**Hand-over after the visit: 150 ml bottle and closure for light-sensitive liquids**

The customer fills medicines, reagents and cosmetic raw materials, in water or ethanol. They want a round, see-through bottle that keeps harmful daylight off the contents but still shows the level. It needs a screw closure that shows if someone has opened it. Users pour, close it by hand and open it again.

- **Volume:** 2,000,000 sets a year. **Price aim:** €0.16 a set, ex works.
- **Contents:** 150 ml, with at least 15 ml of air above. Kept at 0 to 50 °C without leaking.
- **Label:** their wrap-round label is 160 mm long and 55 mm high. It must lie on a straight wall without overlapping, with at most 8 mm between its ends.
- **Storage:** 130 mm clear height, closed.
- **Mass:** at most 30 g, empty and closed.
- **Stability:** stands on a 15° slope, also empty and closed.
- **Neck thread:** 28 ROPP, one start, right hand, 27.2 mm over the thread, 24.9 mm root, 3.6 mm pitch.
- **Mouth:** 21.9 ±0.2 mm bore. Some customers press a flush pouring insert into it.
- **Capping line:** heads screw closures on at 1.5 to 1.9 N m and push down with up to 100 N. The chucks take closures up to 35 mm across. There is no room for another station.
- **First opening:** at most 1.7 N m. The sign of opening must break for good before the seal opens, and must survive capping.

We are a plastics packaging firm with injection and blow moulding, extrusion, thermoforming, printing, assembly and our own toolroom. Outside firms supply us with glass, metal closures, film, sheet, springs and cut parts.

---

**What the brief means in numbers**

1. **Clamping force.** I take friction as 0.2 on thread and seal. The thread works at about 13 mm radius with a 2.5° helix, and the rim at 11.5 mm. Each newton of clamping then costs 13 × tan(2.5° + 11.3°) + 0.2 × 11.5 = 5.5 N mm. So 1.5 to 1.9 N m gives 270 to 346 N. The helix is far below the 11.3° friction angle, so the closure stays where it is set.

2. **Pressure.** From 20 to 50 °C, 150 ml of ethanol grows by about 5 ml. With 26 ml of air above it, the pressure rises to 0.95 × 1.10 × 26/21 + 0.30 = 1.6 bar absolute, or 0.6 bar over the air outside. On the 21.9 mm bore that lifts the cap with 23 N, little beside a fresh 270 N. Foam relaxes, faster when warm, so the force left after storage at 50 °C has to be measured.

**A body set by its label**

3. **Diameter 52.4 mm.** The circumference is 164.6 mm, which leaves 4.6 mm between the label's ends. A 60 mm body would be lower but leaves 28 mm. A 45 mm body suits small hands, but the label overlaps, and with the required air it stands about 135 mm high, over the limit.

4. **Height 111.4 mm.** The wall is straight for about 62 mm, from 12 mm above the bench to the shoulder's rounding. 150 ml stands about level with the foot of the shoulder. Shoulder and neck hold the other 26 ml, for 176 ml brimful. The shoulder leans about 41° from the axis and is slightly crowned.

5. **Amber PET, 0.7 mm wall.** Glass with a 2 mm wall weighs about 16,300 mm² × 2 mm × 0.0025 g/mm³ = 82 g. HDPE is light, but with enough pigment to stop light it hides the level. Tinted PET stays clear. A 1 mm wall would add 6.8 g and take the set to about 32 g, so I stop at 0.7 mm. Under 100 N the straight wall carries 100 / (π × 51.7 × 0.7) = 0.9 MPa.

6. **A closed standing ring.** The flat reaches 43 mm across, round a dome 30 mm wide and 3 mm deep that keeps the gate mark off the bench. Empty and closed, the centre of mass is about 63 mm up, so it tips at atan(21.7/63) = 19°. How far the 0.6 bar of a full, warm bottle pushes this base down must be worked out before the mould is cut.

**Sealing on the rim, because the bore is taken**

7. **A foam liner.** A plug moulded into the cap would save a piece, but the pouring insert fills the bore. The seal therefore sits on the rim, 21.9 to 24.2 mm across. A 2 mm disc of closed-cell expanded polyethylene, 400 kg/m³, is squeezed by 0.8 mm. At 1.7 N m the pressure is 310 N / 83 mm² = 3.7 MPa. The disc is 25.6 mm across, in a 25.8 mm seat behind a 24.8 mm retaining rim, so it needs no glue.

8. **The liner is the only stop.** The cap could travel about 0.5 mm past tight before the rounded end of its thread meets the neck's, so with foam of the assumed stiffness the torque goes into the seal.

**A ring that survives capping and then breaks**

9. **A ring moulded on the cap.** A shrink band needs another station, and a rolled metal cap needs rolling heads. A ring on the cap goes on in the same turn and costs no extra piece.

10. **Leaves instead of a stiff ring.** The ring must pass a 27.2 mm thread and catch under a wider bead. I make it 27.3 mm across the catch and the bead 28.2 mm, an overlap of 0.45 mm a side.
   - A solid ring of 2.25 × 1.7 mm would yield as it stretched: 22 MPa × 3.8 mm² × 2π = 530 N outward. On a 15° ramp with friction that puts about 260 N on the bridges, which would crush them.
   - Eight straight leaves, 0.5 mm thick and 8.5 mm long, bow into slots inside a 0.8 mm hoop. As beams they press on the bead with 20 to 40 N in all, so the push on the bridges is at most about 20 N / 1.5 mm² = 13 MPa. Friction as the cap turns adds up to 0.2 × 40 N / 1.5 mm² = 5 MPa of shear.

11. **Bridges that give early.** Eight bridges of 0.19 mm² at the foot give at about 8 × 0.19 × 30 MPa = 46 N. Each stands on the solid post between two leaves and widens toward the skirt, so it tears at the foot. The leaves sit 0.5 mm under the bead, so they catch after 50° of turning. The liner leaves the rim after 0.8 mm, or 80°. The bridges have those 30° in which to stretch past recovery; they part later, at an estimated 150°. They are also not yet loaded when the cap breaks loose. Parting at 150° is too late: before release, neck and ring still need ratchet teeth that keep the ring from turning back, so that the bridges part before the seal opens, at the loose limit too. With bridges this strong the teeth can add 46 N × 14.4 mm = 0.7 N m to the 1.5 N m of opening, over the 1.7 N m allowed, so the bridges must also give at 14 N or less, spared in capping by lugs on the skirt that drive the ring; opening torque and capping load must be worked out again before either tool is cut. The model still has the 46 N bridges and lacks the teeth and the lugs.

12. **Neck stack.** Below the rim come 2.9 mm to the thread's top, two turns (7.2 mm), the flanks and a short gap, the 2.6 mm ramp and the 0.4 mm bead. That puts the bead's underside at 14.9 mm. Its edge radius is only 0.1 mm, so the leaves bear on a flat. A 26.6 mm ledge stands below.

13. **White HDPE cap.** It bends without cracking, which leaves and retaining rim need. The skirt is about 1.1 mm thick at its thinnest, behind the top of the thread in a flute: 346 / (π × 28.4 × 1.1) = 3.5 MPa on average, against yield from 22 MPa. The ceiling's corner is worse, at an estimated 16 MPa, still to be worked out for lasting load at 50 °C, where HDPE yields sooner, and to be tested. Twenty flutes, only 0.25 mm deep, give grip.

**Making two million**

- **Bottle:** injection moulded preform, stretched and blown. Blowing an extruded tube needs cheaper tools, but leaves the neck hollow behind the thread, and bore and rim would need machining. The preform brings a solid neck and a moulded rim. The blow mould is two halves without a base insert, to save tool cost, so the dome stays small and heel and shoulder are round.
- **Cap and ring:** one injection moulding. Two slides form the gap and the bridges, whose 50° flanks let the slides leave. A sleeve forms the flat leaves and their slots and drops first. The core then unscrews and bows the leaves aside. The skirt narrows upward, which gives draft.
- **Liner:** bought in, die-cut from foam strip. A plain disc wastes no tool money.

**Order of assembly**

1. Blow the bottle, check its rim and test it for leaks.
2. Mould the cap and check its bridges.
3. Push the liner past the retaining rim to the ceiling.
4. Ship bottles and lined caps loose, since screwing a cap home sets its ring.
5. The customer fills, caps to torque, checks the ring and labels.

**Check against the brief**

| Target | Verdict |
|---|---|
| 150 ml and 15 ml of air | Met: 26 ml |
| Label | Met: 62 mm straight, 4.6 mm gap |
| 130 mm height | Met: 114.9 mm |
| 30 g | Met: about 25 g |
| 15° slope | Met against tipping: 19° empty and closed; sliding to be tested, and the base under pressure to be worked out |
| Thread and bore | Met: nominal sizes as given; bore tolerance to be held in the preform |
| 35 mm chuck | Met: 31.8 mm at the ring |
| 100 N push | Wall stress is low; buckling of the shoulder to be tested |
| First opening, 1.7 N m | 346 × (13 × tan 8.8° + 2.3) = 1.5 N m without ratchet teeth, which may add 0.2 N m at most; to be tested with them |
| Ring survives capping | 13 MPa of push and 5 MPa of shear in the bridges without ratchet teeth; to be worked out again and tested with teeth and lugs |
| Ring breaks before seal opens | Missed: at nominal sizes the bridges are stretched past recovery before 80°, but part only at an estimated 150°; at the loose limit even the stretching comes after the seal opens |
| No leak, 0 to 50 °C | To be tested with hot ethanol |
| Light and visible level | Level visible beside the label, in the 4.6 mm between its ends; light to be tested on the chosen tint |
| €0.16 | Not costed; served by the ring moulded on the cap, the die-cut liner and the mould without base insert |

**Weak spots**

- With all sizes at the loose limit, the seal opens an estimated 35° before the bridges give. Less free lift would help, but then the ring might not set on a light closing.
- The leaves bend to a strain of 4 to 5% as they pass the bead, beyond the elastic range, and the core bows them a third further (0.6 mm against 0.45 mm) as it leaves the cap. Their spring-back needs testing.
- The foam's stiffness fixes both squeeze and timing, and must be confirmed on samples.
- The two halves must slide out from under the dome, so its release needs proving in the tool.

design.py (build123d, millimetres) builds the pieces and their assembly, and ends with product, the parts list, where each made piece names the folder of its shop programs. Its other words: bodies: what moves as one, the first standing still; joins: how the copies of a body hold; joints: a tree, each at 0 in the pose drawn; holds_by: the pair that keeps a setting, or hand, or load; stops: copies that meet at the end of a range; order: each copy with the way it comes from, and how far; show: about six seconds of the product at work; comes_out: pulls right out; carries: the load of its use; yearly: how many are made in a year; spec: the ratings, loads, sizes and flows of such a product.

FILE: design.py
"""Amber PET bottle, 150 ml, with a lined, tamper-evident screw cap."""
import math

from build123d import *


# Bottle: z = 0 is the bench
BODY_D = 52.4
HEIGHT = 111.4
WALL = 0.7  # thickens up the shoulder into the solid neck
HEEL_H = 12
HEEL_AXIS = 28  # upright half axis of the ellipse that the heel follows
HEEL_R = 3
PUSH_UP_D = 30  # a dome inside a closed standing ring, kept small as the mould has no base insert
PUSH_UP_H = 3
PUSH_UP_BLEND = 3
SHOULDER_Z = 75.7
SHOULDER_TOP = 91.8
SHOULDER_CROWN = 110
SHOULDER_R = 5
LEDGE_D = 26.6
LEDGE_Z = 92.2
LEDGE_H = 1
LEDGE_R = 0.4

# Neck and cap thread: 28 ROPP, one start, right hand, on a solid neck with one straight bore.
# The ridge stands on a root of 24.9 and the cap's thread is 0.2 wider across; both are plain at one diameter
NECK_D = 24.2
NECK_R = 0.2
BORE = 21.9
THREAD_D = 27.2
PITCH = 3.6
TURNS = 2
ENGAGED = 7  # lift at which the cap's thread lets go
THREAD_TOP = HEIGHT - 2.9
THREAD_END = THREAD_TOP - TURNS * PITCH
FLANK = 0.6  # height of the thread's first and last flank
BEAD_D = 28.2  # the tamper ring catches under this bead
BEAD_Z = HEIGHT - 14.9
BEAD_H = 0.4
BEAD_R = 0.1  # small, so that the ring bears on a flat
RAMP_H = 2.6  # leads the ring over the bead
RAMP_ANGLE = 15

LINER_D = 25.6
LINER_T = 2
SQUEEZE = 0.8

# Tamper ring: moulded with the cap. Its catch is straight leaves inside a hoop; they bow out into slots as they pass
# the bead, so that the hoop and the bridges stay where they are. Their flat tops then tear the bridges at about 50 N
RING_D = 31.8
RING_H = 1.7
GAP = 0.5  # between ring and skirt
HOOP_T = 0.8
LEAVES = 8  # with a bridge between each two
CATCH_D = 27.3  # across the leaves
LEAF_T = 0.5
LEAF_L = 8.5
LEAD_IN = 0.25
LEAD_IN_H = 0.5
BRIDGE_T = 0.4  # at its foot
BRIDGE_TAPER = 20  # it widens toward the skirt, so that it tears short at the foot
BRIDGE_ANGLE = 50  # of each flank, so that two slides can leave it
FREE_LIFT = 0.5

# Cap: z = 0 is the lower edge of its ring
CAP_Z = BEAD_Z - FREE_LIFT - RING_H
CAP_H = 20.6
SKIRT_Z = RING_H + GAP
SKIRT_D = 31.6
TOP_D = 28.6
SKIRT_CROWN = 120
EDGE_R = 0.3
DISC_D = 24
DISC_H = 0.7
FLUTES = 20
FLUTE_R = 10
FLUTE_DEPTH = 0.25
TOP_WALL = 1.5
CORNER_R = 0.6
SKIRT_BORE = BEAD_D + 0.3
SEAT_D = LINER_D + 0.2
KEEPER_D = 24.8  # rim that keeps the liner in its seat
LAND = 0.25  # on the keeper's crest
OVERRUN = 0.9
CEILING = HEIGHT + LINER_T - SQUEEZE - CAP_Z
CAP_THREAD_START = THREAD_TOP - ENGAGED - CAP_Z
CAP_THREAD_END = THREAD_TOP + OVERRUN - CAP_Z


def round_off(section, radius, *corners):
    """Fillets the corners of a sketch that lie nearest to the given points."""
    fillet([section.vertices().sort_by_distance(corner)[0] for corner in corners], radius)


def body_form(neck_d, inset=0):
    """Base, wall, shoulder and a plain neck as one solid: the outside or, with an inset, the room in it."""
    body, neck, heel_axis = BODY_D / 2 - inset, neck_d / 2, HEEL_AXIS - inset
    shoulder, throat = (body, SHOULDER_Z - inset / 2), (neck, SHOULDER_TOP - inset / 2)
    crown, foot = (0, PUSH_UP_H + inset), (PUSH_UP_D / 2, inset)
    with BuildPart() as form:
        with BuildSketch(Plane.XZ) as section:
            with BuildLine():
                heel = EllipticalCenterArc((0, HEEL_H), body, heel_axis, start_angle=0,
                                           arc_size=-math.degrees(math.asin((HEEL_H - inset) / heel_axis)))
                Line((body, HEEL_H), shoulder)
                RadiusArc(shoulder, throat, -SHOULDER_CROWN)
                Polyline(throat, (neck, HEIGHT), (0, HEIGHT), crown)
                TangentArc(crown, foot, tangent=(1, 0))
                Line(foot, heel @ 1)
            make_face()
            round_off(section, SHOULDER_R - inset, shoulder)
            round_off(section, HEEL_R - inset, (body, inset))
            round_off(section, PUSH_UP_BLEND - inset, foot)
            if inset:
                round_off(section, HEEL_R, throat)
        revolve(axis=Axis.Z)
    return form.part


def bottle_form():
    """The solid that the bottle's outside bounds: the body, with ledge, bead and thread on its neck."""
    neck, thread, bead = NECK_D / 2, THREAD_D / 2, BEAD_D / 2
    ramp_top = (bead - RAMP_H * math.tan(math.radians(RAMP_ANGLE)), BEAD_Z + BEAD_H + RAMP_H)
    with BuildPart() as form:
        add(body_form(NECK_D))
        fillet(form.edges().sort_by(Axis.Z)[-1], NECK_R)
        with BuildSketch(Plane.XZ) as finish:
            Polygon((neck, BEAD_Z), (bead, BEAD_Z), (bead, BEAD_Z + BEAD_H), ramp_top, (neck, ramp_top[1] + FLANK), align=None)
            round_off(finish, BEAD_R, (bead, BEAD_Z))
            Polygon((neck, THREAD_END - FLANK), (thread, THREAD_END), (thread, THREAD_TOP), (neck, THREAD_TOP + FLANK), align=None)
            with Locations((neck, LEDGE_Z)):
                RectangleRounded(LEDGE_D - NECK_D, LEDGE_H, LEDGE_R)
        revolve(axis=Axis.Z)
    return form.part


def make_bottle():
    with BuildPart() as bottle:
        add(bottle_form())
        add(body_form(BORE, WALL), mode=Mode.SUBTRACT)
    return bottle.part


def cap_form():
    """Skirt, ring and bridges as solids, before they are hollowed."""
    disc, top = DISC_D / 2, CAP_H - DISC_H
    with BuildPart() as form:
        with BuildSketch(Plane.XZ) as section:
            with BuildLine():
                side = RadiusArc((SKIRT_D / 2, SKIRT_Z), (TOP_D / 2, top), -SKIRT_CROWN)
                Polyline(side @ 1, (disc + EDGE_R, top), (disc, CAP_H), (0, CAP_H), (0, SKIRT_Z), side @ 0)
            make_face()
            round_off(section, EDGE_R, side @ 1, (disc, CAP_H))
        revolve(axis=Axis.Z)
        # Flutes follow the crown of the skirt
        crown_axis = Axis((side.arc_center.X, 0, side.arc_center.Y), (0, -1, 0))
        with BuildSketch(Plane.XY.offset(SKIRT_Z - GAP / 2)):
            with Locations((SKIRT_D / 2 - FLUTE_DEPTH + FLUTE_R, 0)):
                Circle(FLUTE_R)
        flute = revolve(axis=crown_axis, revolution_arc=math.degrees(CAP_H / SKIRT_CROWN), mode=Mode.PRIVATE)
        with PolarLocations(0, FLUTES):
            add(flute, mode=Mode.SUBTRACT)
        # Bridges: the tips of wedges that stand out of the bore
        depth = 3 * BRIDGE_T
        width = depth * math.tan(math.radians(BRIDGE_ANGLE))
        with BuildSketch(Plane.XY.offset(RING_H)):
            with PolarLocations(SKIRT_BORE / 2 + BRIDGE_T, LEAVES):
                Polygon((0, 0), (-depth, width), (-depth, -width), align=None)
        extrude(amount=GAP, taper=-BRIDGE_TAPER)
        # Ring
        with BuildSketch():
            Circle(RING_D / 2)
        extrude(amount=RING_H)
        fillet(form.edges().sort_by(Axis.Z)[0], EDGE_R)
    return form.part


def skirt_room():
    """The inside of the skirt, from below: room for the bead, thread, keeper, liner seat and the hollow under the disc."""
    bore, thread, keeper, seat = SKIRT_BORE / 2, THREAD_D / 2, KEEPER_D / 2, SEAT_D / 2
    under_liner, roof = CEILING - LINER_T, CAP_H - TOP_WALL
    ceiling = (seat, CEILING), (BORE / 2 - CORNER_R, CEILING), (BORE / 2 - 3 * CORNER_R, roof)  # flat over the bottle's rim
    with BuildPart() as room:
        with BuildSketch(Plane.XZ) as section:
            Polygon((0, SKIRT_Z), (bore, SKIRT_Z), (bore, SKIRT_Z + OVERRUN), (thread, CAP_THREAD_START), (thread, CAP_THREAD_END),
                    (keeper, under_liner - 2 * LAND), (keeper, under_liner - LAND), (seat, under_liner),
                    *ceiling, (0, roof), align=None)
            round_off(section, CORNER_R, (thread, CAP_THREAD_END), *ceiling)
        revolve(axis=Axis.Z)
    return room.part


def ring_room():
    """The inside of the ring: the opening between the leaves, its lead-in, and a slot behind each leaf."""
    with BuildPart() as room:
        with BuildSketch():
            RegularPolygon(CATCH_D / 2, LEAVES, major_radius=False)
            Circle(SKIRT_BORE / 2, mode=Mode.INTERSECT)
        extrude(amount=SKIRT_Z)
        Cone(CATCH_D / 2 + LEAD_IN, CATCH_D / 2 - LEAD_IN, 2 * LEAD_IN_H, align=(Align.CENTER, Align.CENTER, Align.MIN))
        with BuildSketch():
            with PolarLocations(CATCH_D / 2 + LEAF_T, LEAVES, start_angle=180 / LEAVES):
                Rectangle(LEAF_L, LEAF_L, align=(Align.MIN, Align.CENTER))
            Circle(RING_D / 2 - HOOP_T, mode=Mode.INTERSECT)
        extrude(amount=RING_H)
    return room.part


def make_cap():
    with BuildPart() as cap:
        add(cap_form())
        add(skirt_room(), mode=Mode.SUBTRACT)
        add(ring_room(), mode=Mode.SUBTRACT)
    return cap.part


def make_liner():
    with BuildPart() as liner:
        with BuildSketch():
            Circle(LINER_D / 2)
        extrude(amount=LINER_T)
    return liner.part


if __name__ == "__main__":
    assembly = Compound(children=[
        Location((0, 0, 0)) * make_bottle(),  # Bottle-1
        Location((0, 0, CAP_Z)) * make_cap(),  # Cap-1
        Location((0, 0, HEIGHT - SQUEEZE)) * make_liner(),  # Liner-1
    ])

NECK_THREAD = {"male": True, "d": THREAD_D, "pitch": PITCH, "from": [0, 0, THREAD_TOP + FLANK], "to": [0, 0, THREAD_END]}
CAP_THREAD = {"male": False, "d": THREAD_D, "pitch": PITCH, "from": [0, 0, CAP_THREAD_START], "to": [0, 0, CAP_THREAD_END]}


def turn(lift):
    """Degrees of the cap from tight."""
    return round(360 * lift / PITCH)


HOOKED = turn(FREE_LIFT)  # the leaves meet the bead's underside
UNSEALED = turn(SQUEEZE)  # the liner leaves the rim
ON_BEAD = turn(BEAD_Z + BEAD_H - CAP_Z - LEAD_IN_H)  # the leaves reach the bead's crest
UNSCREWED = turn(ENGAGED)  # the thread lets go
OFF = turn(HEIGHT - CAP_Z + RING_H)  # the cap clears the rim
ON_CAP = {"joint": "cap", "grip": "Cap-1", "at": [SKIRT_D / 2 - 2 * FLUTE_DEPTH, 0, CAP_Z + CAP_H / 3], "hold": "Bottle-1"}
ON_BODY = {"grip": "Bottle-1", "at": [BODY_D / 2, 0, HEIGHT / 3]}
SEAL, CATCH = ["Liner-1", "Bottle-1"], ["Cap-1", "Bottle-1"]

product = {
    "name": "Amber PET bottle, 150 ml, with tamper-evident screw cap",
    "yearly": 2000000,
    "pieces": {
        "Bottle": {"folder": "bottle", "material": "PET", "finish": "clear #8a5214 plastic", "threads": [NECK_THREAD]},
        "Cap": {"folder": "cap", "material": "HDPE", "finish": "white plastic", "threads": [CAP_THREAD]},
        "Liner": {"folder": "liner", "material": "foam", "finish": "white plastic"},
    },
    "bodies": {"bottle": ["Bottle-1"], "cap": ["Cap-1", "Liner-1"]},
    # The liner snaps past its keeper, and the ring's leaves under the bead, where they hold until the bridges tear
    "joins": [["Liner-1", "Cap-1", "snap"], [*CATCH, "snap"]],
    # The thread lets go at UNSCREWED; from there to OFF a hand lifts the cap, which needn't turn
    "joints": [{"name": "cap", "type": "screw", "on": "bottle", "moves": "cap", "at": [0, 0, HEIGHT], "axis": [0, 0, 1],
                "pitch": PITCH, "range": [0, OFF], "comes_out": True, "holds_by": SEAL}],
    "stops": [{"joint": "cap", "at": 0, "between": SEAL}],
    "order": [
        {"put": ["Bottle-1"]},
        {"group": "lined cap", "steps": [{"put": ["Cap-1"]}, {"put": ["Liner-1"], "from": [0, 0, -1], "travel": CAP_H}]},
        {"put": ["@lined cap"], "from": [0, 0, 1], "travel": CAP_H},  # screwed on, not pushed
    ],
    "show": [{"move": {"cap": UNSEALED}, "seconds": 0.7}, {"move": {"cap": OFF}, "seconds": 2.5},
             {"move": {"cap": UNSEALED}, "seconds": 2.2}, {"move": {"cap": 0}, "seconds": 0.6}],
    "carries": [{"on": ["Cap-1"], "newtons": 100}],  # top load of capping and stacking
    "spec": {
        "size": [BODY_D, BODY_D, CAP_Z + CAP_H],
        "grams": 25,
        "mates": [["Bottle-1", "28 ROPP neck"], ["Cap-1", "28 ROPP cap"]],
        "wetted": ["Bottle-1", "Liner-1"],
        "meets": ["water", "ethanol"],
        "range_c": [0, 50],
        "bar": 0,
        "loads": [{"joint": "cap", "newton_metres": 1.9}],
        "flows": [{"of": "water", "bar": 0, "in": [0, 0, HEIGHT / 2], "out": [BODY_D / 2, 0, HEIGHT],
                   "open": {"cap": OFF}, "shut": {"cap": 0}}],
        "acts": [
            {"act": "screw cap close, first time: the ring snaps under the bead", **ON_CAP, "from": UNSCREWED, "to": 0, "by": [CATCH, SEAL],
             "curve": [[UNSCREWED, 20], [2 * ON_BEAD, 20], [ON_BEAD, 130], [UNSEALED, 130], [HOOKED + 5, 600], [HOOKED, 580], [0, 1700]],
             "source": "worked; 1.5 to 1.9 N m on a like bottle"},
            {"act": "lift", "mate": "bench", **ON_BODY, "from": 0, "to": 100, "by": ["weight"],
             "curve": [[0, 0], [1, 0.24], [100, 0.24]], "source": "worked, empty; 1.7 N with 150 ml of water"},
            {"act": "screw cap open, first time: the bridges tear", **ON_CAP, "from": 0, "to": UNSCREWED, "by": [SEAL, CATCH, "tearing bridges"],
             "curve": [[0, 0], [3, 1100], [HOOKED, 400], [HOOKED + 20, 320], [HOOKED + 60, 140], [HOOKED + 100, 20], [UNSCREWED, 20]],
             "source": "worked; 1.0 to 1.4 N m on a like bottle"},
            {"act": "take the loose cap off", **ON_CAP, "from": UNSCREWED, "to": OFF, "by": ["weight"],
             "curve": [[UNSCREWED, 0.1], [OFF, 0.1]], "source": "worked; the cap weighs 0.04 N"},
            {"act": "pour", "mate": "beaker", **ON_BODY, "from": 0, "to": 120, "by": ["weight of the contents"],
             "curve": [[0, 1.7], [65, 1.7], [95, 0.4], [120, 0.2]], "source": "worked, from full; degrees of tilt against newtons"},
            {"act": "screw cap close", **ON_CAP, "from": UNSCREWED, "to": 0, "by": [SEAL],
             "curve": [[UNSCREWED, 20], [UNSEALED, 20], [UNSEALED / 2, 450], [0, 1200]], "source": "worked, on a liner that has taken some set"},
            {"act": "screw cap open", **ON_CAP, "from": 0, "to": UNSCREWED, "by": [SEAL],
             "curve": [[0, 0], [3, 700], [UNSEALED / 2, 300], [UNSEALED, 20], [UNSCREWED, 20]], "source": "worked"},
        ],
    },
}
